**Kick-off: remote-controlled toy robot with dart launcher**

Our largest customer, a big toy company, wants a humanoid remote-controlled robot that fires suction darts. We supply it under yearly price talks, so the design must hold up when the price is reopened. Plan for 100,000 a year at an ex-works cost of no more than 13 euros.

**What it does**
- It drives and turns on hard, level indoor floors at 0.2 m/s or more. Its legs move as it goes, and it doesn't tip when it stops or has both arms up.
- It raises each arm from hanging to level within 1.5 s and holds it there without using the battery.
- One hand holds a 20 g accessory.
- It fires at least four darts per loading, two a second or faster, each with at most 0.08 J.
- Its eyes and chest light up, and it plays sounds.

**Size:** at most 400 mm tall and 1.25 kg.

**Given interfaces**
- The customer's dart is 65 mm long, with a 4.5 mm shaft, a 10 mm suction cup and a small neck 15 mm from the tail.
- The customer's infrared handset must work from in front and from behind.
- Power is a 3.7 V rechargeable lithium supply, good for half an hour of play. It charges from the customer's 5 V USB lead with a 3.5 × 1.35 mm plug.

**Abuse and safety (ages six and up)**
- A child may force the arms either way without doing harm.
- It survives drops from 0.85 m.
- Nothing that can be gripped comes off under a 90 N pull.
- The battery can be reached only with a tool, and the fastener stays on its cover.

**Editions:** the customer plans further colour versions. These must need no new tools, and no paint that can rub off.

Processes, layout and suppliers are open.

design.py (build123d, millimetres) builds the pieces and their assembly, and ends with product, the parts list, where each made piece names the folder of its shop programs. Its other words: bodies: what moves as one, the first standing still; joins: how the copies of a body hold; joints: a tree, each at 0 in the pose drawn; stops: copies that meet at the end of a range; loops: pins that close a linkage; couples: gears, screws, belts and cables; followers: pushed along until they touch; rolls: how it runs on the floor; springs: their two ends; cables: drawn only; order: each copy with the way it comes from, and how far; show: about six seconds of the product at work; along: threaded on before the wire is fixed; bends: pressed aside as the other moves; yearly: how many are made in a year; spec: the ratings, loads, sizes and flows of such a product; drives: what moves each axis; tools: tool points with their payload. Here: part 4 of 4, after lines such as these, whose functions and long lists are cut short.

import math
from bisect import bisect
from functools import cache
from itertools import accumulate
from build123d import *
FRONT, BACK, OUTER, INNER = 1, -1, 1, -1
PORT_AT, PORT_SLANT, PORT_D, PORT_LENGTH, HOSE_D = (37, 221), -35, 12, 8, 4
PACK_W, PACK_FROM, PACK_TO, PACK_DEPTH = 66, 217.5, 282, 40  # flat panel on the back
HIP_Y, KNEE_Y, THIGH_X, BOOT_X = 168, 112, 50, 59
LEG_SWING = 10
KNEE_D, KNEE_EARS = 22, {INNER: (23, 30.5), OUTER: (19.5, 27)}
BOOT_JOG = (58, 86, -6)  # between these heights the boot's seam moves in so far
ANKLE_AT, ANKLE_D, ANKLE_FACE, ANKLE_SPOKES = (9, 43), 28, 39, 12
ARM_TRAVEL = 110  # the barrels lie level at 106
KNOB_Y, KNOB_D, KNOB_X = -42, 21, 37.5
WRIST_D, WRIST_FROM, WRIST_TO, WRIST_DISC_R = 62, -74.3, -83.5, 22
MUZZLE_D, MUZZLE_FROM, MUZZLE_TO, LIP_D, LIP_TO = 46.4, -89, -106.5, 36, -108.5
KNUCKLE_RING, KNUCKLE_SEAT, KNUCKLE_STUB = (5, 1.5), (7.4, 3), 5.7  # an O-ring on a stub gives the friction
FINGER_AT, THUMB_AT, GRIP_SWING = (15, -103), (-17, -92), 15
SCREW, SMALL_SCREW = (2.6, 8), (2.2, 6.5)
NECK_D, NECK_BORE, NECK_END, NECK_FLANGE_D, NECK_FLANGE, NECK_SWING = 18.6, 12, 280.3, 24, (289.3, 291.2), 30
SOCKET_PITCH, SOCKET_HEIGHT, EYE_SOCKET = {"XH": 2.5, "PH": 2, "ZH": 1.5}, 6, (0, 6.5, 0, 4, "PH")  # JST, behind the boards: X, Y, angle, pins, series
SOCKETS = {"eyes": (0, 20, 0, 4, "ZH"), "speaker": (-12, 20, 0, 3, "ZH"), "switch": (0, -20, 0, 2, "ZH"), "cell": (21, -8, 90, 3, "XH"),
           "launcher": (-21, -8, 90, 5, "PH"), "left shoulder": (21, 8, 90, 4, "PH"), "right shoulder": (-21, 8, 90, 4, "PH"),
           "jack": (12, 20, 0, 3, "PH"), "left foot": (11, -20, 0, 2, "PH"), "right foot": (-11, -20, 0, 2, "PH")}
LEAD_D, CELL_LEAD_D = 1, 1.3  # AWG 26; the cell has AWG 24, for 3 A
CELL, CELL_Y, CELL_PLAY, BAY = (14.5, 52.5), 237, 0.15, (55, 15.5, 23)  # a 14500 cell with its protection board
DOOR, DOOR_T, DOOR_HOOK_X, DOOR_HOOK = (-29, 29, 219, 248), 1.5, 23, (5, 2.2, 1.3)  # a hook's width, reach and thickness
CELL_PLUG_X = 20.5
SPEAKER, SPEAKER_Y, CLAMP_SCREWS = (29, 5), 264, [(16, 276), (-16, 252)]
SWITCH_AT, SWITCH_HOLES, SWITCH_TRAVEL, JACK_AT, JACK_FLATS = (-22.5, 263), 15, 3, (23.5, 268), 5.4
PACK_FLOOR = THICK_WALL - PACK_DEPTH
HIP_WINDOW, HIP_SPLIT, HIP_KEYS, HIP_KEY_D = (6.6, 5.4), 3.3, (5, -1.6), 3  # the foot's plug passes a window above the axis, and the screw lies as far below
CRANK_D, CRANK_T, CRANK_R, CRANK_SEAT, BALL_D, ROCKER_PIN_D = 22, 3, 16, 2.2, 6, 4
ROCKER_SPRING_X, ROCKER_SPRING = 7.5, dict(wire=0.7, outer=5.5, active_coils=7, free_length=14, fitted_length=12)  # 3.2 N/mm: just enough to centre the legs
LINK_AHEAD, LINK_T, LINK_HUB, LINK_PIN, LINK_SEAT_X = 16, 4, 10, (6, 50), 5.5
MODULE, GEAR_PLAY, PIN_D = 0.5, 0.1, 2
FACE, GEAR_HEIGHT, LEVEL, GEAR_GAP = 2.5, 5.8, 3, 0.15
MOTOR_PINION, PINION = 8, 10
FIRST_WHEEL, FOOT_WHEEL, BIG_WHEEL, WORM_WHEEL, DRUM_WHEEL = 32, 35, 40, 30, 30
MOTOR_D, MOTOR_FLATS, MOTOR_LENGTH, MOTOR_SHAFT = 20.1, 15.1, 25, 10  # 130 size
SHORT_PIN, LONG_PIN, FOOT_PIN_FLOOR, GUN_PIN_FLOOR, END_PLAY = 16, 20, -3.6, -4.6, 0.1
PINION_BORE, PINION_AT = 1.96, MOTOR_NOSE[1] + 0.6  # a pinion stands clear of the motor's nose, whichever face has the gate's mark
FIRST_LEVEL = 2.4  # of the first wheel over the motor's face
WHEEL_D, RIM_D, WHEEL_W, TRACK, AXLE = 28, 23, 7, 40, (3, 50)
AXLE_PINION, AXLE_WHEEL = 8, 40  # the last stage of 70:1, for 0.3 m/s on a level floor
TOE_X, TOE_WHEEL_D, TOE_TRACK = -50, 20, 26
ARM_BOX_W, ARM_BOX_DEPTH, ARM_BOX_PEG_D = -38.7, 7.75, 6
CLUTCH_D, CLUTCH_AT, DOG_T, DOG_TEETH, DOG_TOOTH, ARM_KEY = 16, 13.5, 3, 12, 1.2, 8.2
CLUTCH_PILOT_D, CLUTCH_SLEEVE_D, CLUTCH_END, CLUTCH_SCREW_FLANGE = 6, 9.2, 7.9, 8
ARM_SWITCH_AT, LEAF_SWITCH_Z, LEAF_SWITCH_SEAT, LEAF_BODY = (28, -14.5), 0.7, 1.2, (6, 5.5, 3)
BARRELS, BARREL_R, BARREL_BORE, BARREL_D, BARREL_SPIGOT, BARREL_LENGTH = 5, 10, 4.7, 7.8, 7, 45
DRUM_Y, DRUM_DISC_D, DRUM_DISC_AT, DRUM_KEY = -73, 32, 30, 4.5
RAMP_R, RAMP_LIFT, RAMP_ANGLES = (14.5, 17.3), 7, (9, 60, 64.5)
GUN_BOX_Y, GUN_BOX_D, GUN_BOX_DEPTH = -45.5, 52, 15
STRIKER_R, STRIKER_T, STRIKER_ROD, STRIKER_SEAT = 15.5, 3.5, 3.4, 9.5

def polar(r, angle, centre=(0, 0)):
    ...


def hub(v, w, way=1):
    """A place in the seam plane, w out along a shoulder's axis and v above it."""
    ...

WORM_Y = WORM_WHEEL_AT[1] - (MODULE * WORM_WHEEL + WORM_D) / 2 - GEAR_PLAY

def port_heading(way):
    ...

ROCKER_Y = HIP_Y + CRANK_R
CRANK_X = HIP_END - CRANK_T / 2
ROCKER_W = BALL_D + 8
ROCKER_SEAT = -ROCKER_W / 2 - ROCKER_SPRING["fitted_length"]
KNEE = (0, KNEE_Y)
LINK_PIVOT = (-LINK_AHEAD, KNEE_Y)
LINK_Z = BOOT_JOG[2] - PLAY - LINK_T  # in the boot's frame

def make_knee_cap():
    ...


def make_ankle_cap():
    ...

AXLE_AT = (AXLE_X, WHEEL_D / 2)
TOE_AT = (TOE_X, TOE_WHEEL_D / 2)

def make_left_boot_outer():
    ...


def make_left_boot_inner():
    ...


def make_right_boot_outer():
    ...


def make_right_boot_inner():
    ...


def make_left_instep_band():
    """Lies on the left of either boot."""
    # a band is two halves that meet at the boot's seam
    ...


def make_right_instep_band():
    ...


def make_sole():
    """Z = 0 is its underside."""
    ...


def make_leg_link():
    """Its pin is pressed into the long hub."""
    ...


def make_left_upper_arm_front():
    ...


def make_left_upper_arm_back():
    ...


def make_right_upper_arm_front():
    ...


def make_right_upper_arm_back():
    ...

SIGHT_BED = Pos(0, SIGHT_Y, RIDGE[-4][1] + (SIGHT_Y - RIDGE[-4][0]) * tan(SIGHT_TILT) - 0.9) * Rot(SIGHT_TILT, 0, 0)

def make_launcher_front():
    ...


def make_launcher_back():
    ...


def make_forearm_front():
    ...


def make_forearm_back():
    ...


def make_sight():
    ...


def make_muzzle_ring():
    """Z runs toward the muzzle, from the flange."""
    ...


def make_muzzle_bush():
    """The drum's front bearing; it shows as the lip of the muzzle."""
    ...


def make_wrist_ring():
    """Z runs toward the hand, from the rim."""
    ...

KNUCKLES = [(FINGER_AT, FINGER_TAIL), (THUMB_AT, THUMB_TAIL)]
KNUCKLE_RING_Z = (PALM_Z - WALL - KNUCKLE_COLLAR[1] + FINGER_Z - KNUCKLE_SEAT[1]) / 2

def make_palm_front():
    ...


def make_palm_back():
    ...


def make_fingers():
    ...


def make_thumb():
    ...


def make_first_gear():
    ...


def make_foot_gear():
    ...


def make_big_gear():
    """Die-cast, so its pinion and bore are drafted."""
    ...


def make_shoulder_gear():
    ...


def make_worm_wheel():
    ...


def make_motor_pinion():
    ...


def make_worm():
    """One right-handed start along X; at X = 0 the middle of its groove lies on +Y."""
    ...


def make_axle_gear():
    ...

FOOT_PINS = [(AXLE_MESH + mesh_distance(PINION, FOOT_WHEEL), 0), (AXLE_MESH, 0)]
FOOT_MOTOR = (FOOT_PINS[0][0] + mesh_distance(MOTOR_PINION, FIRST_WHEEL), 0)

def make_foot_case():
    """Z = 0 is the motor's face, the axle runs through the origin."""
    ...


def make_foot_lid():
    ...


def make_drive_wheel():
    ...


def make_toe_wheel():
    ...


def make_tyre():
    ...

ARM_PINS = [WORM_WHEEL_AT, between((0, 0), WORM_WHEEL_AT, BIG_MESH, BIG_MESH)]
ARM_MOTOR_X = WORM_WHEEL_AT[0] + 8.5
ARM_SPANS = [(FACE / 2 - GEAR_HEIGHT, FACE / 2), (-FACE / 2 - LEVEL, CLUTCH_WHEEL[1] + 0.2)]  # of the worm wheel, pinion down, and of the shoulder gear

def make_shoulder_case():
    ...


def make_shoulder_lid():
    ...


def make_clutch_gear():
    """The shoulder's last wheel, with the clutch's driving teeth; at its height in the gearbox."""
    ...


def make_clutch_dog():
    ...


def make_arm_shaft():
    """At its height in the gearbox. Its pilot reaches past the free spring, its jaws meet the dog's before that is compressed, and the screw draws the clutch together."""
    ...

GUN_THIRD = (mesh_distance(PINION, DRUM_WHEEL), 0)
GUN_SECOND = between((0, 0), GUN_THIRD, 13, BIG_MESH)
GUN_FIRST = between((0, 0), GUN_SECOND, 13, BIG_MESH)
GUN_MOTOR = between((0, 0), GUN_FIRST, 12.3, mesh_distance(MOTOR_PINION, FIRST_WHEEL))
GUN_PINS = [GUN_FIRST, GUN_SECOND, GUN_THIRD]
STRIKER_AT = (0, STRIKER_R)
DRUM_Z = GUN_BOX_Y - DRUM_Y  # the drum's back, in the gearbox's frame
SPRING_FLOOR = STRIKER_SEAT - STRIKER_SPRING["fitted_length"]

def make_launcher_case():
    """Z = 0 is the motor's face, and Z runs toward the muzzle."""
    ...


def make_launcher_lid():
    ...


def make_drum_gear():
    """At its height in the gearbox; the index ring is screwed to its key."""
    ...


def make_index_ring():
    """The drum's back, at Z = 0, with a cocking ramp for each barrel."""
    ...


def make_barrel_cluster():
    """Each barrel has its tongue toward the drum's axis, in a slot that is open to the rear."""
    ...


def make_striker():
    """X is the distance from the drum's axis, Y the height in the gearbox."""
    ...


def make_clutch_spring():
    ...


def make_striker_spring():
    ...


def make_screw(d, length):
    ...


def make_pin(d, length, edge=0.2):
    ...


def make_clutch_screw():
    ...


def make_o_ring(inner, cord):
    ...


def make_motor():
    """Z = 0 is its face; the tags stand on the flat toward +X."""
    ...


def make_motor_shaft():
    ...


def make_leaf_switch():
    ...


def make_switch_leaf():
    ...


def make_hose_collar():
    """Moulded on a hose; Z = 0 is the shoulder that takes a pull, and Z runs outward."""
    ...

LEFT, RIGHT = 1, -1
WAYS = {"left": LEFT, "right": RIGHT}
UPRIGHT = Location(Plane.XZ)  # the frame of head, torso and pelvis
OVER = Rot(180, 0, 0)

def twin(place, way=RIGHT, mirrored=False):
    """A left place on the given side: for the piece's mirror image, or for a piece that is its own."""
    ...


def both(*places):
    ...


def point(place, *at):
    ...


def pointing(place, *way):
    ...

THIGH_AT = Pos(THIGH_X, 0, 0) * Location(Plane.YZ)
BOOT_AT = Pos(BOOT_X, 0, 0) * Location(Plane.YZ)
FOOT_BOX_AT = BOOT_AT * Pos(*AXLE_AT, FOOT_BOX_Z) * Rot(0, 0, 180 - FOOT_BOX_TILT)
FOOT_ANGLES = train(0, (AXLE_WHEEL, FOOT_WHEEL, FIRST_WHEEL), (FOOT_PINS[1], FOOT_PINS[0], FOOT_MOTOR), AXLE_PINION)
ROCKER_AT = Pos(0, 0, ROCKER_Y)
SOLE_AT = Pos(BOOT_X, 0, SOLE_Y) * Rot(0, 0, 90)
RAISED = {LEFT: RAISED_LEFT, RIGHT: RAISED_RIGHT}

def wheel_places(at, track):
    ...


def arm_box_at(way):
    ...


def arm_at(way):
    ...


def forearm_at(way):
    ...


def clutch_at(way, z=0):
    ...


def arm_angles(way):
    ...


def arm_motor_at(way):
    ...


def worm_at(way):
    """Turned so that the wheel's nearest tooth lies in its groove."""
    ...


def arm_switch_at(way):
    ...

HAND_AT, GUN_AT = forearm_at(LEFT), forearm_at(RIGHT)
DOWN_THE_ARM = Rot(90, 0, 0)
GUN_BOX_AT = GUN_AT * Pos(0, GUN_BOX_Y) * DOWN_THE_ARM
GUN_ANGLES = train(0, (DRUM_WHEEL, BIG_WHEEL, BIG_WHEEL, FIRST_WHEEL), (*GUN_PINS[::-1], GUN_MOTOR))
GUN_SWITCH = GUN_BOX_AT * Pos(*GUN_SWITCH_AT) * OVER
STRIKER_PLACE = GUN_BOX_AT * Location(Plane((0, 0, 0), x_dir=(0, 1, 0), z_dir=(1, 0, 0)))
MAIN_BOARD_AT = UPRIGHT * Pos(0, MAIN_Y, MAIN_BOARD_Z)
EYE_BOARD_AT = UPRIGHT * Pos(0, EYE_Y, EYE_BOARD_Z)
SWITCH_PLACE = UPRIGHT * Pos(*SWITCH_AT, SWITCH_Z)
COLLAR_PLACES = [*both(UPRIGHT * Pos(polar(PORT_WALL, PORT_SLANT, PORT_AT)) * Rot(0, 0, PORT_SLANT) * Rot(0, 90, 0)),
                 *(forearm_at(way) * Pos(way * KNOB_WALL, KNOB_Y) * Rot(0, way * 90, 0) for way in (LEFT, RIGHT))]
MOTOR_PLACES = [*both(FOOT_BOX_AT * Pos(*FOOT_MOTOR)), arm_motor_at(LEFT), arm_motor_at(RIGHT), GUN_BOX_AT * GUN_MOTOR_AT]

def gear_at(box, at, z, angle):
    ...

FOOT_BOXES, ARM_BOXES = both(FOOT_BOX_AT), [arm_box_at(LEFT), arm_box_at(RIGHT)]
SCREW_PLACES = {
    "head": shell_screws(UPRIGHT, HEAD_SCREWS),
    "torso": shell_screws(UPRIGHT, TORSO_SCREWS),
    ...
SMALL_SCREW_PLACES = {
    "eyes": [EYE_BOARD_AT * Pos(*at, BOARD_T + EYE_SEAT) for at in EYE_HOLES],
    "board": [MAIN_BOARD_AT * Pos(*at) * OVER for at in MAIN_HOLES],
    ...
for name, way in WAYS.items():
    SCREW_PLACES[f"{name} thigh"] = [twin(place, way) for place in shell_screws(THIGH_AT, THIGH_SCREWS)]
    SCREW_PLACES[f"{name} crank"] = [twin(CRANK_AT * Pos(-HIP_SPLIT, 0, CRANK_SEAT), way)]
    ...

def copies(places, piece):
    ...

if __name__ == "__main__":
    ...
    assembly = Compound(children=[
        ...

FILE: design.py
        *copies(both(THIGH_AT * Pos(*KNEE, KNEE_EARS[OUTER][1] - 1)), make_knee_cap()),  # Knee cap
        *copies([twin(BOOT_AT * Pos(*LINK_PIVOT, LINK_Z), way, mirrored=True) for way in (LEFT, RIGHT)], make_leg_link()),  # Leg link
        BOOT_AT * make_left_boot_outer(),  # Left boot outer-1
        BOOT_AT * make_left_boot_inner(),  # Left boot inner-1
        twin(BOOT_AT, mirrored=True) * make_right_boot_outer(),  # Right boot outer-1
        twin(BOOT_AT, mirrored=True) * make_right_boot_inner(),  # Right boot inner-1
        *copies([Pos(shift, 0, 0) * BOOT_AT for shift in (0, -2 * BOOT_X)], make_left_instep_band()),  # Left instep band
        *copies([Pos(shift, 0, 0) * twin(BOOT_AT, mirrored=True) for shift in (2 * BOOT_X, 0)], make_right_instep_band()),  # Right instep band
        *copies(both(BOOT_AT * Pos(*ANKLE_AT, ANKLE_FACE - 1.1)), make_ankle_cap()),  # Ankle cap
        *copies(both(SOLE_AT), make_sole()),  # Sole
        *copies(FOOT_BOXES, make_foot_case()),  # Foot case
        *copies(FOOT_BOXES, make_foot_lid()),  # Foot lid
        *copies([gear_at(box, FOOT_PINS[1], FIRST_LEVEL + LEVEL, FOOT_ANGLES[0]) for box in FOOT_BOXES], make_foot_gear()),  # Foot gear
        *copies([box * Pos(0, 0, FIRST_LEVEL + 2 * LEVEL) for box in FOOT_BOXES], make_axle_gear()),  # Axle gear
        *copies([box * Pos(*at, FOOT_PIN_FLOOR) for box in FOOT_BOXES for at in FOOT_PINS], make_pin(PIN_D, SHORT_PIN)),  # Short pin
        *copies(both(*(BOOT_AT * Pos(*at, -AXLE[1] / 2) for at in (AXLE_AT, TOE_AT))), make_pin(*AXLE)),  # Axle
        *copies(both(*wheel_places(AXLE_AT, TRACK)), make_drive_wheel()),  # Drive wheel
        *copies(both(*wheel_places(AXLE_AT, TRACK)), make_tyre()),  # Tyre
        *copies(both(*wheel_places(TOE_AT, TOE_TRACK)), make_toe_wheel()),  # Toe wheel
        *copies(MOTOR_PLACES, make_motor()),  # Motor
        *copies(MOTOR_PLACES, make_motor_shaft()),  # Motor shaft
        *copies([*(gear_at(box, FOOT_MOTOR, PINION_AT, FOOT_ANGLES[2]) for box in FOOT_BOXES), gear_at(GUN_BOX_AT, GUN_MOTOR, PINION_AT, GUN_ANGLES[3])], make_motor_pinion()),  # Motor pinion
        *copies([*(gear_at(box, FOOT_PINS[0], FIRST_LEVEL, FOOT_ANGLES[1]) for box in FOOT_BOXES), gear_at(GUN_BOX_AT, GUN_FIRST, FIRST_LEVEL, GUN_ANGLES[2])], make_first_gear()),  # First gear
        *copies([gear_at(arm_box_at(way), ARM_PINS[1], ARM_SPANS[1][0], arm_angles(way)[0]) for way in (LEFT, RIGHT)], make_shoulder_gear()),  # Shoulder gear
        *copies([gear_at(GUN_BOX_AT, GUN_PINS[k], FIRST_LEVEL + k * LEVEL, GUN_ANGLES[2 - k]) for k in (1, 2)], make_big_gear()),  # Big gear
        *copies([*(box * Pos(*at, -LONG_PIN / 2) for box in ARM_BOXES for at in ARM_PINS), *(GUN_BOX_AT * Pos(*at, GUN_PIN_FLOOR) for at in GUN_PINS)], make_pin(PIN_D, LONG_PIN)),  # Long pin
        *copies(ARM_BOXES, make_shoulder_case()),  # Shoulder case
        *copies(ARM_BOXES, make_shoulder_lid()),  # Shoulder lid
        *copies([worm_at(LEFT), worm_at(RIGHT)], make_worm()),  # Worm
        *copies([gear_at(arm_box_at(way), ARM_PINS[0], ARM_SPANS[0][1], arm_angles(way)[1]) * OVER for way in (LEFT, RIGHT)], make_worm_wheel()),  # Worm wheel
        *copies([clutch_at(LEFT), clutch_at(RIGHT)], make_clutch_gear()),  # Clutch gear
        *copies([clutch_at(way, CLUTCH_AT) for way in (LEFT, RIGHT)], make_clutch_dog()),  # Clutch dog
        *copies([clutch_at(way, CLUTCH_AT + DOG_T) for way in (LEFT, RIGHT)], make_clutch_spring()),  # Clutch spring
        *copies([clutch_at(LEFT), clutch_at(RIGHT)], make_arm_shaft()),  # Arm shaft
        *copies([clutch_at(way, CLUTCH_END) * OVER for way in (LEFT, RIGHT)], make_clutch_screw()),  # Clutch screw
        *copies([arm_switch_at(LEFT), arm_switch_at(RIGHT), GUN_SWITCH], make_leaf_switch()),  # Leaf switch
        *copies([arm_switch_at(LEFT), arm_switch_at(RIGHT), GUN_SWITCH], make_switch_leaf()),  # Switch leaf
        arm_at(LEFT) * make_left_upper_arm_front(),  # Left upper arm front-1
        arm_at(LEFT) * make_left_upper_arm_back(),  # Left upper arm back-1
        arm_at(RIGHT) * make_right_upper_arm_front(),  # Right upper arm front-1
        arm_at(RIGHT) * make_right_upper_arm_back(),  # Right upper arm back-1
        HAND_AT * make_forearm_front(),  # Forearm front-1
        HAND_AT * make_forearm_back(),  # Forearm back-1
        HAND_AT * Pos(0, WRIST_FROM) * DOWN_THE_ARM * make_wrist_ring(),  # Wrist ring-1
        HAND_AT * make_palm_front(),  # Palm front-1
        HAND_AT * make_palm_back(),  # Palm back-1
        HAND_AT * make_fingers(),  # Fingers-1
        HAND_AT * make_thumb(),  # Thumb-1
        *copies([HAND_AT * Pos(*at, KNUCKLE_RING_Z) for at, _ in KNUCKLES], make_o_ring(*KNUCKLE_RING)),  # Knuckle ring
        GUN_AT * make_launcher_front(),  # Launcher front-1
        GUN_AT * make_launcher_back(),  # Launcher back-1
        GUN_AT * SIGHT_BED * make_sight(),  # Sight-1
        GUN_AT * Pos(0, MUZZLE_FROM) * DOWN_THE_ARM * make_muzzle_ring(),  # Muzzle ring-1
        GUN_AT * Pos(0, MUZZLE_FROM) * DOWN_THE_ARM * make_muzzle_bush(),  # Muzzle bush-1
        GUN_BOX_AT * make_launcher_case(),  # Launcher case-1
        GUN_BOX_AT * make_launcher_lid(),  # Launcher lid-1
        GUN_BOX_AT * make_drum_gear(),  # Drum gear-1
        GUN_BOX_AT * Pos(0, 0, DRUM_Z) * make_index_ring(),  # Index ring-1
        GUN_BOX_AT * Pos(0, 0, DRUM_Z) * make_barrel_cluster(),  # Barrel cluster-1
        STRIKER_PLACE * make_striker(),  # Striker-1
        GUN_BOX_AT * Pos(*STRIKER_AT, SPRING_FLOOR) * make_striker_spring(),  # Striker spring-1
        *copies(COLLAR_PLACES, make_hose_collar()),  # Hose collar
        *copies(sum(SCREW_PLACES.values(), []), make_screw(*SCREW)),  # Screw
        *copies(sum(SMALL_SCREW_PLACES.values(), []), make_screw(*SMALL_SCREW)),  # Small screw
    ])


# ---------------------------------------------------------------- the product

WHITE, GREEN, DARK_GREEN, GREY, SILVER = "#f4f4f6 plastic", "#5fc814 plastic", "#0c3324 plastic", "#77757c plastic", "#9a99a0 plastic"
BLACK, NATURAL = "black plastic", "#ece8dc plastic"
MOULDED = {
    ("ABS", WHITE): ["Chest", "Back", "Cell door", "Face", "Pelvis front", "Pelvis back", "Left thigh outer", "Left thigh inner", "Right thigh outer", "Right thigh inner",
                     "Left boot outer", "Left boot inner", "Right boot outer", "Right boot inner", "Sole", "Forearm front", "Forearm back", "Launcher front", "Launcher back", "Muzzle bush"],
    ("ABS", GREEN): ["Collar trim", "Badge", "Left thigh pad", "Right thigh pad", "Knee cap", "Ankle cap", "Palm front", "Palm back", "Fingers", "Thumb"],
    ("ABS", GREY): ["Left flank", "Right flank", "Left upper arm front", "Left upper arm back", "Right upper arm front", "Right upper arm back"],
    ("ABS", SILVER): ["Left instep band", "Right instep band"],
    ("ABS", "#0a1712 plastic"): ["Helmet", "Head band", "Ear cup"],  # the clear grade, dyed dark: it passes infrared
    ("ABS", DARK_GREEN): ["Barrel cluster"],
    ("ABS", BLACK): ["Eye mask", "Speaker clamp", "Foot case", "Foot lid", "Shoulder case", "Shoulder lid", "Launcher case", "Launcher lid"],
    ("PC", "#08080e plastic"): ["Visor"],
    ("PC", "#ff6410 plastic"): ["Core lens"],
    ("PC", DARK_GREEN): ["Sight", "Wrist ring"],
    ("PC", "#0b5228 plastic"): ["Muzzle ring"],
    ("acetal (POM)", NATURAL): ["Rocker", "Hip crank", "Leg link", "First gear", "Foot gear", "Shoulder gear", "Worm wheel", "Clutch gear", "Arm shaft", "Index ring", "Striker"],
    ("PA6", NATURAL): ["Drive wheel", "Toe wheel", "Motor pinion", "Axle gear", "Worm", "Clutch dog"],  # nylon bears a press fit on knurled steel, and slides on acetal
    ("zinc", "zinc"): ["Big gear", "Drum gear"],  # die-cast: barrels that are held by hand stall the motor, with 65 MPa in these teeth
    ("TPE", "black rubber"): ["Tyre"],
}


def made(name, material, finish):
    return {"folder": name.lower().replace(" ", "_"), "material": material, "finish": finish}


MOTOR = "130-size brushed DC motor 3 V 1.5 W (1.5 to 4.5 V), 12500 rpm free, with knurled shaft, suppression capacitor and 0.75 A PTC"
SLIDE_SWITCH, LEAF_SWITCH = "slide switch SS12F15, 0.5 A 50 V DC", "leaf switch, normally open, 30 V 0.1 A"
PIECES = {
    **{name: made(name, *look) for look, names in MOULDED.items() for name in names},
    **{name: made(name, "spring steel", "steel") for name in ("Rocker spring", "Clutch spring", "Striker spring")},
    **{name: made(name, "FR4", "green") for name in ("Main board", "Eye board")},
    "Motor": {"bought": MOTOR, "material": "steel", "finish": "zinc steel", "grams": 16},
    "Motor shaft": {"bought": MOTOR, "material": "steel", "finish": "steel", "grams": 1},
    "Cell": {"bought": "14500 lithium-ion cell 3.7 V 600 mAh with protection circuit, thermistor, lead and JST XH plug", "finish": "#2060c0 plastic", "grams": 20},
    "Speaker": {"bought": "speaker 29 mm, 8 ohm 0.5 W", "finish": BLACK, "grams": 5},
    "Chest lamp": {"bought": "white LED, PLCC-2, 3.5 x 2.8 x 1.9", "finish": WHITE, "grams": 0.03},
    "Power switch": {"bought": SLIDE_SWITCH, "finish": "zinc steel", "grams": 1.2},
    "Switch slider": {"bought": SLIDE_SWITCH, "finish": BLACK, "grams": 0.2},
    "Charge jack": {"bought": "DC panel jack 3.5 x 1.35 with flats, 1 A", "finish": "nickel", "material": "brass", "grams": 2,
                    "threads": [{"male": True, "d": 6, "pitch": 0.75, "from": [0, 0, 0], "to": [0, 0, -7]}]},
    "Jack nut": {"bought": "panel nut M6 x 0.75", "finish": "nickel", "material": "brass", "grams": 0.4,
                 "threads": [{"male": False, "d": 6, "pitch": 0.75, "from": [0, 0, 0], "to": [0, 0, 1.6]}]},
    "Leaf switch": {"bought": LEAF_SWITCH, "finish": BLACK, "grams": 0.25},
    "Switch leaf": {"bought": LEAF_SWITCH, "material": "phosphor bronze", "finish": "brass", "grams": 0.07, "flexible": True},
    "Neck ring": {"bought": "ORING 16x2"},
    "Link pin": {"bought": "ISO2338 6x50"},
    "Knee pin": {"bought": "ISO2338 4x50"},
    "Door screw": {"bought": "ISO7045 M2.5x6"},
    "Door insert": {"bought": "INSERT M2.5x4"},
    "Door washer": {"bought": "nylon retaining washer for M2.5, 5 x 0.5", "material": "PA6", "finish": NATURAL, "grams": 0.01},
    "Hose collar": {"bought": "PVC strain-relief collar, moulded on a 4 mm cord", "material": "PVC", "finish": "black rubber", "grams": 0.2},
    "Speaker pad": {"bought": "self-adhesive EVA foam pad 6 x 2", "material": "foam", "finish": "black rubber", "grams": 0.01},
    "Axle": {"bought": "steel toy axle 3 x 50, knurled at the seats", "material": "steel", "finish": "steel", "grams": 2.8},
    "Knuckle ring": {"bought": "ORING 5x1.5"},
    "Short pin": {"bought": "ISO2338 2x16"},
    "Long pin": {"bought": "ISO2338 2x20"},
    "Clutch screw": {"bought": "flange-head tapping screw 2.6 x 8, flange 8", "material": "steel", "finish": "zinc steel", "grams": 0.7,
                     "threads": [{"male": True, "d": SCREW[0], "pitch": -1.17, "from": [0, 0, 0], "to": [0, 0, -SCREW[1]]}]},
    "Screw": {"bought": "TAPPING 2.6x8"},
    "Small screw": {"bought": "TAPPING 2.2x6.5"},
}


def numbered(piece, places):
    """The copies' names, by the group that they belong to."""
    ends = list(accumulate(map(len, places.values()), initial=0))
    return {group: [f"{piece}-{k + 1}" for k in range(a, b)] for group, a, b in zip(places, ends, ends[1:])}


SCREWS, SMALL_SCREWS = numbered("Screw", SCREW_PLACES), numbered("Small screw", SMALL_SCREW_PLACES)
BODIES, JOINS, JOINTS, STOPS, LOOPS, COUPLES, SPRINGS, BENDS, DRIVES, ORDER, CABLES = {"torso": []}, [], [], [], [], [], [], [], [], [], []


def hinge(name, on, moves, place, axis=None, **more):
    JOINTS.append({"name": name, "type": "hinge", "on": on, "moves": moves, "at": point(place, 0, 0, 0), "axis": axis or pointing(place), **more})


def geared(name, on, place, parts, drive, ratio, partner, axis=None):
    """A gear on a hinge of its own, which follows the one that it drives."""
    BODIES[name] = parts
    hinge(name, on, name, place, axis)
    COUPLES.append({"follows": name, "drive": drive, "ratio": ratio, "between": [parts[0], partner]})


def put(*parts, way=None, travel=45, **more):
    return {"put": list(parts), **({"from": way, "travel": travel} if way else {}), **more}


def group(name, *steps):
    ORDER.append({"group": name, "steps": list(steps)})


def against(way):
    return [-v for v in way]


X, Y, Z = [1, 0, 0], [0, 1, 0], [0, 0, 1]
MOTOR_TORQUE, MOTOR_STALL, MOTOR_RPM, CLUTCH_SLIP = 0.00082, 0.0035, 9500, 0.26


def drive(joint, motor, ratio, efficiency, slips=math.inf):
    DRIVES.append({"joint": joint, "by": [f"Motor-{motor}", f"Motor shaft-{motor}"], "rated": round(MOTOR_TORQUE * ratio * efficiency, 3),
                   "peak": round(min(MOTOR_STALL * ratio * efficiency, slips), 3), "speed": round(6 * MOTOR_RPM / ratio)})


# Legs
for n, (name, way) in enumerate(WAYS.items(), 1):
    Name, box, out = name.title(), twin(FOOT_BOX_AT, way), [way, 0, 0]
    first, second = 2 * n - 1, 2 * n
    bands = [f"Left instep band-{n}", f"Right instep band-{n}"][::way]
    BODIES[f"{name} thigh"] = [f"{Name} thigh inner-1", f"{Name} thigh outer-1", f"{Name} thigh pad-1", f"Knee cap-{n}", f"Knee pin-{n}", f"Hip crank-{n}", *SCREWS[f"{name} thigh"], *SCREWS[f"{name} crank"]]
    BODIES[f"{name} link"] = [f"Leg link-{n}", f"Link pin-{n}"]
    BODIES[f"{name} boot"] = [f"{Name} boot inner-1", f"{Name} boot outer-1", *bands, f"Ankle cap-{n}", f"Sole-{n}", f"Foot case-{n}", f"Foot lid-{n}", f"Motor-{n}",
                              f"Short pin-{first}", f"Short pin-{second}", *SCREWS[f"{name} boot"], *SMALL_SCREWS[f"{name} foot gearbox"]]
    BODIES[f"{name} wheels"] = [f"Axle-{first}", f"Axle gear-{n}", *(f"{piece}-{k}" for piece in ("Drive wheel", "Tyre") for k in (first, second))]
    BODIES[f"{name} toe wheels"] = [f"Axle-{second}", f"Toe wheel-{first}", f"Toe wheel-{second}"]
    hinge(f"{name} hip", "torso", f"{name} thigh", Pos(way * THIGH_X, 0, HIP_Y), X, **({"range": [-LEG_SWING, LEG_SWING]} if way == LEFT else {}))
    hinge(f"{name} knee", f"{name} thigh", f"{name} boot", Pos(way * THIGH_X, 0, KNEE_Y), X)
    hinge(f"{name} link", "torso", f"{name} link", Pos(way * THIGH_X, -LINK_AHEAD, HIP_Y), X)
    LOOPS.append({"between": [f"{name} link", f"{name} boot"], "at": [way * THIGH_X, -LINK_AHEAD, KNEE_Y], "axis": X})
    hinge(f"{name} wheels", f"{name} boot", f"{name} wheels", Pos(way * BOOT_X, *AXLE_AT), X)
    hinge(f"{name} toe wheels", f"{name} boot", f"{name} toe wheels", Pos(way * BOOT_X, *TOE_AT), X)
    geared(f"{name} foot gear", f"{name} boot", box * Pos(FOOT_PINS[1]), [f"Foot gear-{n}"], f"{name} wheels", -AXLE_WHEEL / AXLE_PINION, f"Axle gear-{n}", X)
    geared(f"{name} first gear", f"{name} boot", box * Pos(FOOT_PINS[0]), [f"First gear-{n}"], f"{name} foot gear", -FOOT_WHEEL / PINION, f"Foot gear-{n}", X)
    geared(f"{name} foot rotor", f"{name} boot", box * Pos(FOOT_MOTOR), [f"Motor pinion-{n}", f"Motor shaft-{n}"], f"{name} first gear", -FIRST_WHEEL / MOTOR_PINION, f"First gear-{n}", X)
    drive(f"{name} wheels", n, FIRST_WHEEL / MOTOR_PINION * FOOT_WHEEL / PINION * AXLE_WHEEL / AXLE_PINION, 0.7)
    SPRINGS.append({"copy": f"Rocker spring-{n}", "from": ["torso", [way * ROCKER_SPRING_X, -ROCKER_SEAT, ROCKER_Y]], "to": ["rocker", [way * ROCKER_SPRING_X, ROCKER_W / 2, ROCKER_Y]]})
    JOINS += [[a, b, "glue"] for a, b in (
        (f"{Name} thigh pad-1", f"{Name} thigh outer-1"), (f"Knee cap-{n}", f"{Name} thigh outer-1"), (f"Ankle cap-{n}", f"{Name} boot outer-1"),
        (bands[0], f"{Name} boot outer-1"), (bands[1], f"{Name} boot inner-1"))]
    JOINS += [[a, b, "press"] for a, b in (  # the tyres are stretched on
        (f"Motor pinion-{n}", f"Motor shaft-{n}"), (f"Axle gear-{n}", f"Axle-{first}"), (f"Link pin-{n}", f"Leg link-{n}"),
        *(pair for k in (first, second) for pair in ((f"Drive wheel-{k}", f"Axle-{first}"), (f"Tyre-{k}", f"Drive wheel-{k}"), (f"Toe wheel-{k}", f"Axle-{second}"))))]
    group(f"{name} foot motor", put(f"Motor-{n}", f"Motor shaft-{n}"), put(f"Motor pinion-{n}", way=out))
    group(f"{name} axle", put(f"Axle-{first}"), put(f"Axle gear-{n}", way=out))
    for k in (first, second):
        group(f"wheel {k}", put(f"Drive wheel-{k}"), put(f"Tyre-{k}", way=out))
    group(f"{name} toe axle", put(f"Axle-{second}"), put(f"Toe wheel-{first}", way=out), put(f"Toe wheel-{second}", way=against(out)))
    group(f"{name} foot drive", put(f"Foot case-{n}"), put(f"@{name} foot motor", way=out), put(f"Short pin-{first}", f"Short pin-{second}", way=out), put(f"First gear-{n}", way=out),
          put(f"Foot gear-{n}", way=out), put(f"@{name} axle", way=out), put(f"Foot lid-{n}", way=out), put(*SMALL_SCREWS[f"{name} foot gearbox"], way=out),
          put(f"@wheel {first}", way=out), put(f"@wheel {second}", way=against(out)))
    group(f"{name} running gear", put(f"@{name} foot drive"), put(f"Sole-{n}", way=against(Z)), put(f"@{name} toe axle", way=Z))
    group(f"{name} link", put(f"Leg link-{n}"), put(f"Link pin-{n}", way=against(out)))
    group(f"{name} boot", put(f"{Name} boot outer-1"), put(f"Ankle cap-{n}", way=out), put(bands[0], way=out, travel=60), put(f"@{name} running gear", way=against(out), travel=80),
          put(f"@{name} link", way=against(out)), put(f"{Name} boot inner-1", way=against(out), travel=60), put(*SCREWS[f"{name} boot"], way=against(out), travel=60), put(bands[1], way=against(out), travel=60))
    group(f"{name} leg", put(f"@{name} boot"), put(f"{Name} thigh outer-1", way=out), put(f"Knee pin-{n}", way=against(out), travel=70),
          put(f"{Name} thigh inner-1", way=against(out), travel=70), put(*SCREWS[f"{name} thigh"], way=against(out)),
          put(f"{Name} thigh pad-1", f"Knee cap-{n}", way=out), put(f"Hip crank-{n}", way=against(out)), put(*SCREWS[f"{name} crank"], way=against(out)))

BODIES["rocker"] = ["Rocker-1"]
hinge("rocker", "torso", "rocker", ROCKER_AT)
COUPLES += [{"follows": "rocker", "drive": "left hip", "ratio": -CRANK_R / CRANK_X, "between": ["Rocker-1", "Hip crank-1"]},
            {"follows": "right hip", "drive": "rocker", "ratio": CRANK_X / CRANK_R, "between": ["Hip crank-2", "Rocker-1"]}]
STOPS += [{"joint": "left hip", "at": at, "between": ["Left thigh inner-1", "Link pin-1"]} for at in (-LEG_SWING, LEG_SWING)]

# Hand
BODIES["left arm"] = ["Forearm front-1", "Forearm back-1", "Wrist ring-1", "Palm front-1", "Palm back-1", "Knuckle ring-1", "Knuckle ring-2", "Hose collar-3", *SCREWS["palm"], *SCREWS["left forearm"]]
BODIES["right arm"] = ["Launcher front-1", "Launcher back-1", "Sight-1", "Muzzle ring-1", "Muzzle bush-1", "Launcher case-1", "Launcher lid-1", "Motor-5", "Long pin-5", "Long pin-6", "Long pin-7",
                       "Striker spring-1", "Leaf switch-3", "Switch leaf-3", "Hose collar-4", *SCREWS["right forearm"], *SMALL_SCREWS["launcher gearbox"], *SMALL_SCREWS["launcher switch"]]

# Shoulders
for n, (name, way) in enumerate(WAYS.items(), 1):
    Name, box, out, ahead = name.title(), arm_box_at(way), pointing(arm_box_at(way)), pointing(arm_at(way))
    raising = [-way * v for v in out]
    BODIES[f"{name} arm"] += [f"{Name} upper arm front-1", f"{Name} upper arm back-1", *(f"{piece}-{n}" for piece in ("Arm shaft", "Clutch gear", "Clutch dog", "Clutch spring", "Clutch screw")),
                              *SCREWS[f"{name} upper arm"]]
    hinge(f"{name} shoulder", "torso", f"{name} arm", box * Pos(0, 0, -ARM_BOX_W), raising, range=[-RAISED[way], ARM_TRAVEL - RAISED[way]])
    geared(f"{name} shoulder gear", "torso", box * Pos(ARM_PINS[1]), [f"Shoulder gear-{n}"], f"{name} shoulder", -BIG_WHEEL / PINION, f"Clutch gear-{n}", raising)
    geared(f"{name} worm wheel", "torso", box * Pos(ARM_PINS[0]), [f"Worm wheel-{n}"], f"{name} shoulder gear", -BIG_WHEEL / PINION, f"Shoulder gear-{n}", raising)
    geared(f"{name} shoulder rotor", "torso", arm_motor_at(way), [f"Worm-{n}", f"Motor shaft-{n + 2}"], f"{name} worm wheel", -way * WORM_WHEEL, f"Worm wheel-{n}")
    drive(f"{name} shoulder", n + 2, WORM_WHEEL * (BIG_WHEEL / PINION) ** 2, 0.355, CLUTCH_SLIP)  # at rest the worm locks itself
    STOPS += [{"joint": f"{name} shoulder", "at": end - RAISED[way], "between": [f"{Name} upper arm back-1", "Chest-1"]} for end in (0, ARM_TRAVEL)]
    BENDS.append([f"Switch leaf-{n}", f"{Name} upper arm back-1"])
    JOINS.append([f"Worm-{n}", f"Motor shaft-{n + 2}", "press"])
    group(f"{name} shoulder motor", put(f"Motor-{n + 2}", f"Motor shaft-{n + 2}"), put(f"Worm-{n}", way=pointing(arm_motor_at(way))))
    group(f"{name} shoulder lid", put(f"Shoulder lid-{n}"), put(f"Clutch gear-{n}", way=against(out)))
    group(f"{name} clutch", put(f"Arm shaft-{n}"), *(put(part, way=against(out)) for part in (f"Clutch spring-{n}", f"Clutch dog-{n}", f"@{name} shoulder lid", f"Clutch screw-{n}")))
    group(f"{name} shoulder drive", put(f"Shoulder case-{n}"), put(f"Long pin-{2 * n - 1}", f"Long pin-{2 * n}", way=out), put(f"Shoulder gear-{n}", way=out), put(f"Worm wheel-{n}", way=out),
          put(f"@{name} shoulder motor", way=out), put(f"@{name} clutch", way=out), put(*SMALL_SCREWS[f"{name} shoulder gearbox"], way=out))
    group(f"{name} upper arm", put(f"{Name} upper arm front-1"), put(f"{Name} upper arm back-1", way=against(ahead)), put(*SCREWS[f"{name} upper arm"], way=against(ahead)))

BEHIND_HAND, BEHIND_GUN, DOWN_GUN = pointing(HAND_AT, 0, 0, -1), pointing(GUN_AT, 0, 0, -1), pointing(GUN_BOX_AT)
for n, (name, (at, _)) in enumerate(zip(("fingers", "thumb"), KNUCKLES), 1):
    BODIES[name] = [f"{name.title()}-1"]
    hinge(name, "left arm", name, HAND_AT * Pos(at), range=[-GRIP_SWING, GRIP_SWING], holds_by=[f"Knuckle ring-{n}", f"{name.title()}-1"])
    STOPS += [{"joint": name, "at": end, "between": [f"{name.title()}-1", "Palm front-1"]} for end in (-GRIP_SWING, GRIP_SWING)]
group("hand", put("Palm front-1"), put("Knuckle ring-1", "Knuckle ring-2", way=BEHIND_HAND), put("Fingers-1", "Thumb-1", way=BEHIND_HAND), put("Palm back-1", way=BEHIND_HAND),
      put(*SCREWS["palm"], way=BEHIND_HAND), put("Wrist ring-1", way=pointing(HAND_AT, 0, 1, 0)))
group("left arm", put("Forearm front-1"), put("@hand", way=BEHIND_HAND, travel=70), put("@left upper arm", way=BEHIND_HAND), put("Hose collar-3", way=BEHIND_HAND),
      put("Forearm back-1", way=BEHIND_HAND), put(*SCREWS["left forearm"], way=BEHIND_HAND), put("@left shoulder drive", way=against(pointing(ARM_BOXES[0]))))

# Launcher
BODIES["drum"], BODIES["striker"] = ["Drum gear-1", "Index ring-1", "Barrel cluster-1", *SCREWS["drum"]], ["Striker-1"]
# The controller stops the drum half a pitch after a shot, where no barrel stands before the striker, and the gearing holds it there.
# The gearbox's lid takes the striker's thrust on the drum, and the muzzle bush keeps the barrels in the index ring.
hinge("drum", "right arm", "drum", GUN_BOX_AT)
geared("third launcher gear", "right arm", GUN_BOX_AT * Pos(GUN_THIRD), ["Big gear-2"], "drum", -DRUM_WHEEL / PINION, "Drum gear-1")
geared("second launcher gear", "right arm", GUN_BOX_AT * Pos(GUN_SECOND), ["Big gear-1"], "third launcher gear", -BIG_WHEEL / PINION, "Big gear-2")
geared("first launcher gear", "right arm", GUN_BOX_AT * Pos(GUN_FIRST), ["First gear-3"], "second launcher gear", -BIG_WHEEL / PINION, "Big gear-1")
geared("launcher rotor", "right arm", GUN_BOX_AT * Pos(GUN_MOTOR), ["Motor pinion-3", "Motor shaft-5"], "first launcher gear", -FIRST_WHEEL / MOTOR_PINION, "First gear-3")
drive("drum", 5, FIRST_WHEEL / MOTOR_PINION * (BIG_WHEEL / PINION) ** 2 * DRUM_WHEEL / PINION, 0.57)
JOINTS.append({"name": "striker", "type": "slide", "on": "right arm", "moves": "striker", "at": point(GUN_BOX_AT, *STRIKER_AT, GUN_BOX_DEPTH), "axis": against(DOWN_GUN), "range": [0, RAMP_LIFT + 0.1]})
SPRINGS.append({"copy": "Striker spring-1", "from": ["right arm", point(GUN_BOX_AT, *STRIKER_AT, SPRING_FLOOR)], "to": ["striker", point(GUN_BOX_AT, *STRIKER_AT, STRIKER_SEAT)]})
BENDS.append(["Switch leaf-3", "Striker-1"])
JOINS += [["Motor pinion-3", "Motor shaft-5", "press"], ["Drum gear-1", "Index ring-1", "press"], ["Barrel cluster-1", "Index ring-1", "press"], ["Sight-1", "Launcher front-1", "glue"],
          ["Muzzle bush-1", "Muzzle ring-1", "glue"]]
group("launcher motor", put("Motor-5", "Motor shaft-5"), put("Motor pinion-3", way=DOWN_GUN))
group("launcher drive", put("Launcher case-1"), put("@launcher motor", way=DOWN_GUN), put("Long pin-5", "Long pin-6", "Long pin-7", way=DOWN_GUN),
      *(put(part, way=DOWN_GUN) for part in ("First gear-3", "Big gear-1", "Big gear-2", "Drum gear-1", "Striker spring-1", "Launcher lid-1")), put(*SMALL_SCREWS["launcher gearbox"], way=DOWN_GUN),
      *(put(part, way=DOWN_GUN) for part in ("Striker-1", "Index ring-1", *SCREWS["drum"], "Barrel cluster-1", "Muzzle bush-1", "Muzzle ring-1")),
      put("Leaf switch-3", "Switch leaf-3", way=against(DOWN_GUN)), put(*SMALL_SCREWS["launcher switch"], way=against(DOWN_GUN)))
group("right arm", put("Launcher front-1"), put("Sight-1", way=against(BEHIND_GUN)), put("@launcher drive", way=BEHIND_GUN, travel=60), put("@right upper arm", way=BEHIND_GUN),
      put("Hose collar-4", way=BEHIND_GUN), put("Launcher back-1", way=BEHIND_GUN), put(*SCREWS["right forearm"], way=BEHIND_GUN), put("@right shoulder drive", way=against(pointing(ARM_BOXES[1]))))

# Head
BODIES["head"] = ["Face-1", "Helmet-1", "Head band-1", "Visor-1", "Ear cup-1", "Ear cup-2", "Eye board-1", "Eye mask-1", "Neck ring-1", *SCREWS["head"], *SMALL_SCREWS["eyes"]]
hinge("neck", "torso", "head", Pos(0, 0, NECK_FLANGE[1]), range=[-NECK_SWING, NECK_SWING], holds_by=["Neck ring-1", "Chest-1"])  # the ring is greased
STOPS += [{"joint": "neck", "at": at, "between": ["Face-1", "Chest-1"]} for at in (-NECK_SWING, NECK_SWING)]
JOINS += [["Head band-1", "Face-1", "glue"], ["Visor-1", "Face-1", "glue"], ["Ear cup-1", "Helmet-1", "glue"], ["Ear cup-2", "Helmet-1", "glue"]]
group("face", put("Face-1"), put("Visor-1", way=Y), put("Head band-1", way=against(Y)))
group("head", put("Helmet-1"), put("Eye board-1", way=against(Y)), put("Eye mask-1", way=against(Y)), put(*SMALL_SCREWS["eyes"], way=against(Y)), put("Ear cup-1", "Ear cup-2", way=against(Y)),
      put("@face", way=against(Y)), put(*SCREWS["head"], way=Y), put("Neck ring-1", way=against(Z), travel=10))

# Torso and pelvis
BODIES["switch"] = ["Switch slider-1"]
JOINTS.append({"name": "power", "type": "slide", "on": "torso", "moves": "switch", "at": point(SWITCH_PLACE, 0, 0, 0), "axis": Z, "range": [-SWITCH_TRAVEL, 0], "holds_by": ["Switch slider-1", "Power switch-1"]})
STOPS += [{"joint": "power", "at": at, "between": ["Switch slider-1", "Power switch-1"]} for at in (-SWITCH_TRAVEL, 0)]
JOINS += [*([part, "Chest-1", "glue"] for part in ("Collar trim-1", "Left flank-1", "Right flank-1", "Core lens-1")), ["Badge-1", "Pelvis front-1", "glue"],
          ["Chest lamp-1", "Main board-1", "glue"],  # and then soldered
          ["Speaker pad-1", "Speaker clamp-1", "glue"], ["Door insert-1", "Back-1", "press"], ["Door washer-1", "Door screw-1", "press"]]
group("clamp", put("Speaker clamp-1"), put("Speaker pad-1", way=Y))
group("back", put("Back-1"), put("Door insert-1", way=Y), put("Speaker-1", way=against(Y)), put("@clamp", way=against(Y)), put(*SMALL_SCREWS["speaker"], way=against(Y)),
      put("Power switch-1", "Switch slider-1", way=against(Y)), put(*SMALL_SCREWS["switch"], way=against(Y)), put("Charge jack-1", way=Y), put("Jack nut-1", way=against(Y)))
group("main board", put("Main board-1"), put("Chest lamp-1", way=against(Y)))
group("chest", put("Chest-1"), put("Collar trim-1", "Left flank-1", "Right flank-1", way=against(Y), travel=50), put("Core lens-1", way=Y), put("@main board", way=Y), put(*SMALL_SCREWS["board"], way=Y))
# The robot is built face down, and every lead is plugged into the main board before the back goes on.
ORDER += [put("Pelvis front-1"), put("Badge-1", way=against(Y)), put("@left leg", way=Y, travel=130), put("@right leg", way=Y, travel=130), put("Rocker-1", way=Z),
          put("@chest", way=Y, travel=90), *(put(f"Leaf switch-{n}", f"Switch leaf-{n}", way=Y) for n in (1, 2)),
          put("@left arm", way=Y, travel=170), put("@right arm", way=Y, travel=170), put("Hose collar-1", "Hose collar-2", way=Y), put("@head", way=Y, travel=60),
          put("@back", way=Y, travel=70), put(*SCREWS["torso"], way=Y, travel=60), put("Rocker spring-1", "Rocker spring-2", way=Y), put("Pelvis back-1", way=Y, travel=70),
          put(*SCREWS["pelvis"], way=Y, travel=60), put("Cell-1", way=Y), put("Door washer-1", way=Y),
          put("Cell door-1", way=[0, 1, -1], travel=20, turn={"at": [0, PACK_DEPTH, DOOR[3]], "axis": X, "angle": 25}), put("Door screw-1", way=Y)]


# ---------------------------------------------------------------- hoses, and the wiring

def run(body, place, *spots):
    return [(body, Vector(point(place, *at))) for at in spots]


def headings(stops):
    chords = [(b - a).normalized() for (_, a), (_, b) in zip(stops, stops[1:])]
    return [(a + b).normalized() for a, b in zip(chords[:1] + chords, chords + chords[-1:])]


def cable(d, finish, stops, ways):
    CABLES.append({"d": d, "finish": finish, "through": [[body, point(Pos(at), 0, 0, 0), pointing(Pos(), *way)] for (body, at), way in zip(stops, ways)]})


def harness(colours, first, last, *runs, d=LEAD_D):
    """Leads that lie side by side; first and last are the steps from terminal to terminal at their ends."""
    stops = sum(runs, [])
    ways, steps = headings(stops), [Vector(first)]
    for way in ways[1:]:
        steps.append((steps[-1] - way * steps[-1].dot(way)).normalized() * (d + 0.1))
    steps[-1] = Vector(last) * math.copysign(1, steps[-1].dot(Vector(last)))
    for k, colour in enumerate(colours):
        cable(d, f"{colour} plastic", [(body, at + step * (k - (len(colours) - 1) / 2)) for (body, at), step in zip(stops, steps)], ways)


def socket_step(name):
    _, _, angle, _, series = SOCKETS[name]
    return pointing(MAIN_BOARD_AT, *polar(SOCKET_PITCH[series], angle), 0)


def socket(name, pins_along=0):
    x, y, angle, _, series = SOCKETS[name]
    return run("torso", MAIN_BOARD_AT * Pos(polar(pins_along * SOCKET_PITCH[series], angle, (x, y))), (0, 0, -SOCKET_HEIGHT), (0, 0, -SOCKET_HEIGHT - 3))


def inside(*spots, way=LEFT):
    return run("torso", UPRIGHT, *((way * x, y, z) for x, y, z in spots))


def by_hub(way, *spots):
    return run("torso", UPRIGHT, *((*hub(v, w, way), z) for v, w, z in spots))


def port(way, *alongs):
    return run("torso", UPRIGHT, *((*polar(along, port_heading(way), (way * PORT_AT[0], PORT_AT[1])), 0) for along in alongs))


POWER, SIGNAL, TAG_X = ("red", "black"), ("yellow", "blue"), MOTOR_FLATS / 2 + 0.7
HOSE_END = KNOB_X - 6

HOSE_LOOPS = {LEFT: [(-23, -39, -56), (-6, -56, -63), (25, -70, -63), (52, -69, -45), (58, -57, -20), (52, -45, -4)],  # behind the forearms
              RIGHT: [(21, -42, -46), (-21, -37, -58), (-52, -15, -53), (-61, -7, -30), (-59, -25, -10), (-52, -39, -1.5)]}

for name, way in WAYS.items():
    hose = [*port(way, -5, PORT_LENGTH + 2), *inside((58, 202, -3), way=way),
            *run(f"{name} arm", forearm_at(way), *HOSE_LOOPS[way], (way * (KNOB_X + 2), KNOB_Y, 0), (way * HOSE_END, KNOB_Y, 0))]
    cable(HOSE_D, "black rubber", hose, headings(hose))

# An in-line plug behind the bay's floor parts the cell's lead, with slack to draw it out; it is drawn as one run
harness(("red", "black", "white"), socket_step("cell"), [0, 0, 1.5], socket("cell"), inside((CELL_PLUG_X, 241, 0), (CELL_PLUG_X, CELL_Y, -17), (CELL_PLUG_X, CELL_Y, -BAY[2] - 0.8)), d=CELL_LEAD_D)
harness(("black", "yellow"), socket_step("switch"), [0, 0, 3], socket("switch"), inside((-11, 246, -3)), run("torso", SWITCH_PLACE, (0, 1.5, 13), (0, 1.5, 8)))
harness(POWER, socket_step("jack"), [3, 0, 0], socket("jack", -0.5), inside((17, 270, -4), (*JACK_AT, 17 - PACK_DEPTH), (*JACK_AT, 11 - PACK_DEPTH)))
harness(("white", "white"), socket_step("speaker"), [3, 0, 2.5], socket("speaker", -0.5), inside((-10, 272, -8), (-7, SPEAKER_Y + 8, -28), (-7, SPEAKER_Y + 8, PACK_FLOOR + 2.6)))
harness((*POWER, *SIGNAL), socket_step("eyes"), [SOCKET_PITCH[EYE_SOCKET[-1]], 0, 0], socket("eyes"), inside((0, 273, 6), (0, 279, 0.5)), run("head", UPRIGHT, (0, 298, 0), (0, 311, -5), (0, 323, -5)),
        run("head", EYE_BOARD_AT * Pos(EYE_SOCKET[:2]), (0, 0, -SOCKET_HEIGHT - 5), (0, 0, -SOCKET_HEIGHT)))
for n, (name, way) in enumerate(WAYS.items()):
    motor, window, thigh, boot = MOTOR_PLACES[n], HIP_Y + HIP_SPLIT, twin(THIGH_AT, way, True), twin(BOOT_AT, way, True)
    harness(POWER, socket_step(f"{name} foot"), pointing(motor, 0, 3, 0), socket(f"{name} foot"), inside((8.5, 229, 8), (5, 217, 6), (6.5, 196, 10.5), (7, 183, 11), (6.8, 175, 7), (7.5, 171.6, 2), way=way),
            run(f"{name} thigh", UPRIGHT, (way * 11.5, window, 0), (way * 19, window, 0)), run(f"{name} thigh", thigh, (0, 168, -19), (way * 2, 158, -6), (way * 3, 135, 2)),
            run(f"{name} boot", boot, (way * 6, 120, BOOT_JOG[2]), (way * 5, 98, -6), (-way * 6, 66, -12), (-way * 16, 41, -19), (-way * 20, 29.5, -27.5)), run(f"{name} boot", motor, (TAG_X, 0, -MOTOR_LENGTH - 4), (TAG_X, 0, -MOTOR_LENGTH)))
    motor, tags = MOTOR_PLACES[n + 2], -way * (ARM_MOTOR_X + MOTOR_LENGTH - 2)
    harness(POWER, socket_step(f"{name} shoulder"), pointing(motor, 0, 0, 2), socket(f"{name} shoulder", -1), inside((23.5, 252, 8 + 0.3 * tags), way=way),
            by_hub(way, (-42, -45, 0.6 * tags), (-41.5, -35, 0.8 * tags), (-37, -30.5, 0.97 * tags), (WORM_Y - 4.2, ARM_BOX_W + TAG_X, tags)))
    harness(SIGNAL, socket_step(f"{name} shoulder"), [0, 1.7, 0], socket(f"{name} shoulder", 1), inside((26, 273, 9), way=way),
            by_hub(way, (-6, -54.5, 7), (3.3, -53, 5.2), (9.5, -51.6, 2), (16.8, -44, 1), (19.5, -31, 1), (22.5, -21.5, 0), (27, -18.7, -0.5), (32.5, -18.2, -0.8), (ARM_SWITCH_AT[0] + 4.5, ARM_SWITCH_AT[1] - 1, LEAF_SWITCH_Z - 1.5)))
for colours, along, z in ((POWER, -1, -0.6), (SIGNAL, 1, 0.6)):
    harness(colours, socket_step("launcher"), [0.6, 0, 0.8], socket("launcher", 1.5 * along), inside((-22, 235 + along, 4 + 3 * z)), [(body, at + Vector(0, -z, 0)) for body, at in port(RIGHT, -10, -5)])
harness(POWER, pointing(GUN_AT, 0, 1, 0), pointing(MOTOR_PLACES[4], 0, 3, 0), run("right arm", GUN_AT, (-HOSE_END, KNOB_Y, -0.6), (-27.5, -39.5, -0.6), (-26, -30, 2), (-24.5, -21, 4.5), (-22, -17.3, 5)),
        run("right arm", MOTOR_PLACES[4], (TAG_X, 0, -MOTOR_LENGTH - 2.5), (TAG_X, 0, -MOTOR_LENGTH)))
harness(SIGNAL, pointing(GUN_AT, 0, 1, 0), pointing(GUN_SWITCH, 0, 0, 1.7), run("right arm", GUN_AT, (-HOSE_END, KNOB_Y, 0.6), (-27.5, -40.5, 2.5), (-25, -34, 9)), run("right arm", GUN_SWITCH, (-9, 0.8, 1), (-5.5, 0, 1.5)))

product = {
    "name": "Remote-controlled toy robot with dart launcher",
    "yearly": 100000,
    "pieces": PIECES,
    "bodies": BODIES,
    "joins": JOINS,
    "joints": JOINTS,
    "stops": STOPS,
    "loops": LOOPS,
    "couples": COUPLES,
    "followers": [{"joint": "striker", "between": ["Striker-1", "Index ring-1"], "toward": -1}],
    "springs": SPRINGS,
    "bends": BENDS,
    "drives": DRIVES,
    "tools": [{"on": "Fingers-1", "at": point(HAND_AT, -5, -115, 0), "payload_kg": 0.02}, {"on": "Barrel cluster-1", "at": point(GUN_AT, 0, DRUM_Y - BARREL_LENGTH, 0), "payload_kg": 0.01}],
    "rolls": {"along": [0, -1, 0], "wheels": [["left wheels", "Tyre-1"], ["right wheels", "Tyre-3"], ["left toe wheels", "Toe wheel-1"], ["right toe wheels", "Toe wheel-3"]]},
    # BAT: the protected cell, 3.7 V, 3 A at most, behind the resettable fuse F1. The charger U4 gives it 0.27 A from the jack's 5 V, between 0 and 45 C by its thermistor;
    # U4 shuts off above 6.6 V and bears 30 V, and D1 blocks a reversed plug.
    # VSW: BAT behind MOSFET Q3, which the slide switch turns on; that switch is also the stop button. VSW feeds everything below, and the 3 V rail through U7.
    # A running motor takes 0.5 A, and a stalled one 1.8 A at most, until its own PTC cuts the current. Cell, fuse, bridge, shunt and PTC take 0.5 V, which leaves a running motor 3.2 V.
    # All motors return through the shunts R51 and R61, and the comparator of the controller U1 ends their pulses at 2.2 A in all. All else takes 0.25 A.
    # So the cell never gives more than 2.45 A, and VSW stays above 3 V at its 3.7 V; U1 stops the motors when its own rail sags.
    # Foot motors: the MOSFET bridges Q11 to Q24, 4 A each, with decoder U2; they drive, coast or brake. A pair of leads runs through each hip, knee and shin.
    # Shoulder motors: the MOSFET bridges Q31 to Q44 with decoder U3; their leaf switches go to inputs of U1, in the same plugs.
    # Launcher motor: MOSFET Q1 with flywheel diode D4; its leaf switch goes to U1.
    # The right hose is the launcher's four-core cord, with moulded collars; the left one is the same cord, not connected.
    # Eye lamps and both infrared receivers: MOSFET Q2 and an input of U1, four leads through the neck. Q2 lights the chest lamp too, at 10 mA. Speaker: amplifier U5, from the converter of U1.
    "cables": CABLES,
    "order": ORDER,
    "show": [{"light": True, "move": {"roll": 120, "left hip": 9}, "seconds": 0.8},
             {"move": {"roll": 240, "left hip": -9, "left shoulder": -30}, "seconds": 0.8},
             {"move": {"roll": 300, "left hip": 0, "right shoulder": 82, "left shoulder": 20, "neck": -22}, "seconds": 1.2},
             {"move": {"drum": 342}, "seconds": 1.5, "steady": True},
             {"move": {"drum": 360, "right shoulder": -20, "left shoulder": 58, "neck": 22, "fingers": -10, "thumb": 10}, "seconds": 1.4},
             {"move": {"roll": 0, "right shoulder": 0, "left shoulder": 0, "neck": 0, "fingers": 0, "thumb": 0}, "seconds": 1.2}],
    "spec": {"size": [None, None, 350], "grams": 1100, "volts": 3.7, "run_hours": 0.5},
}
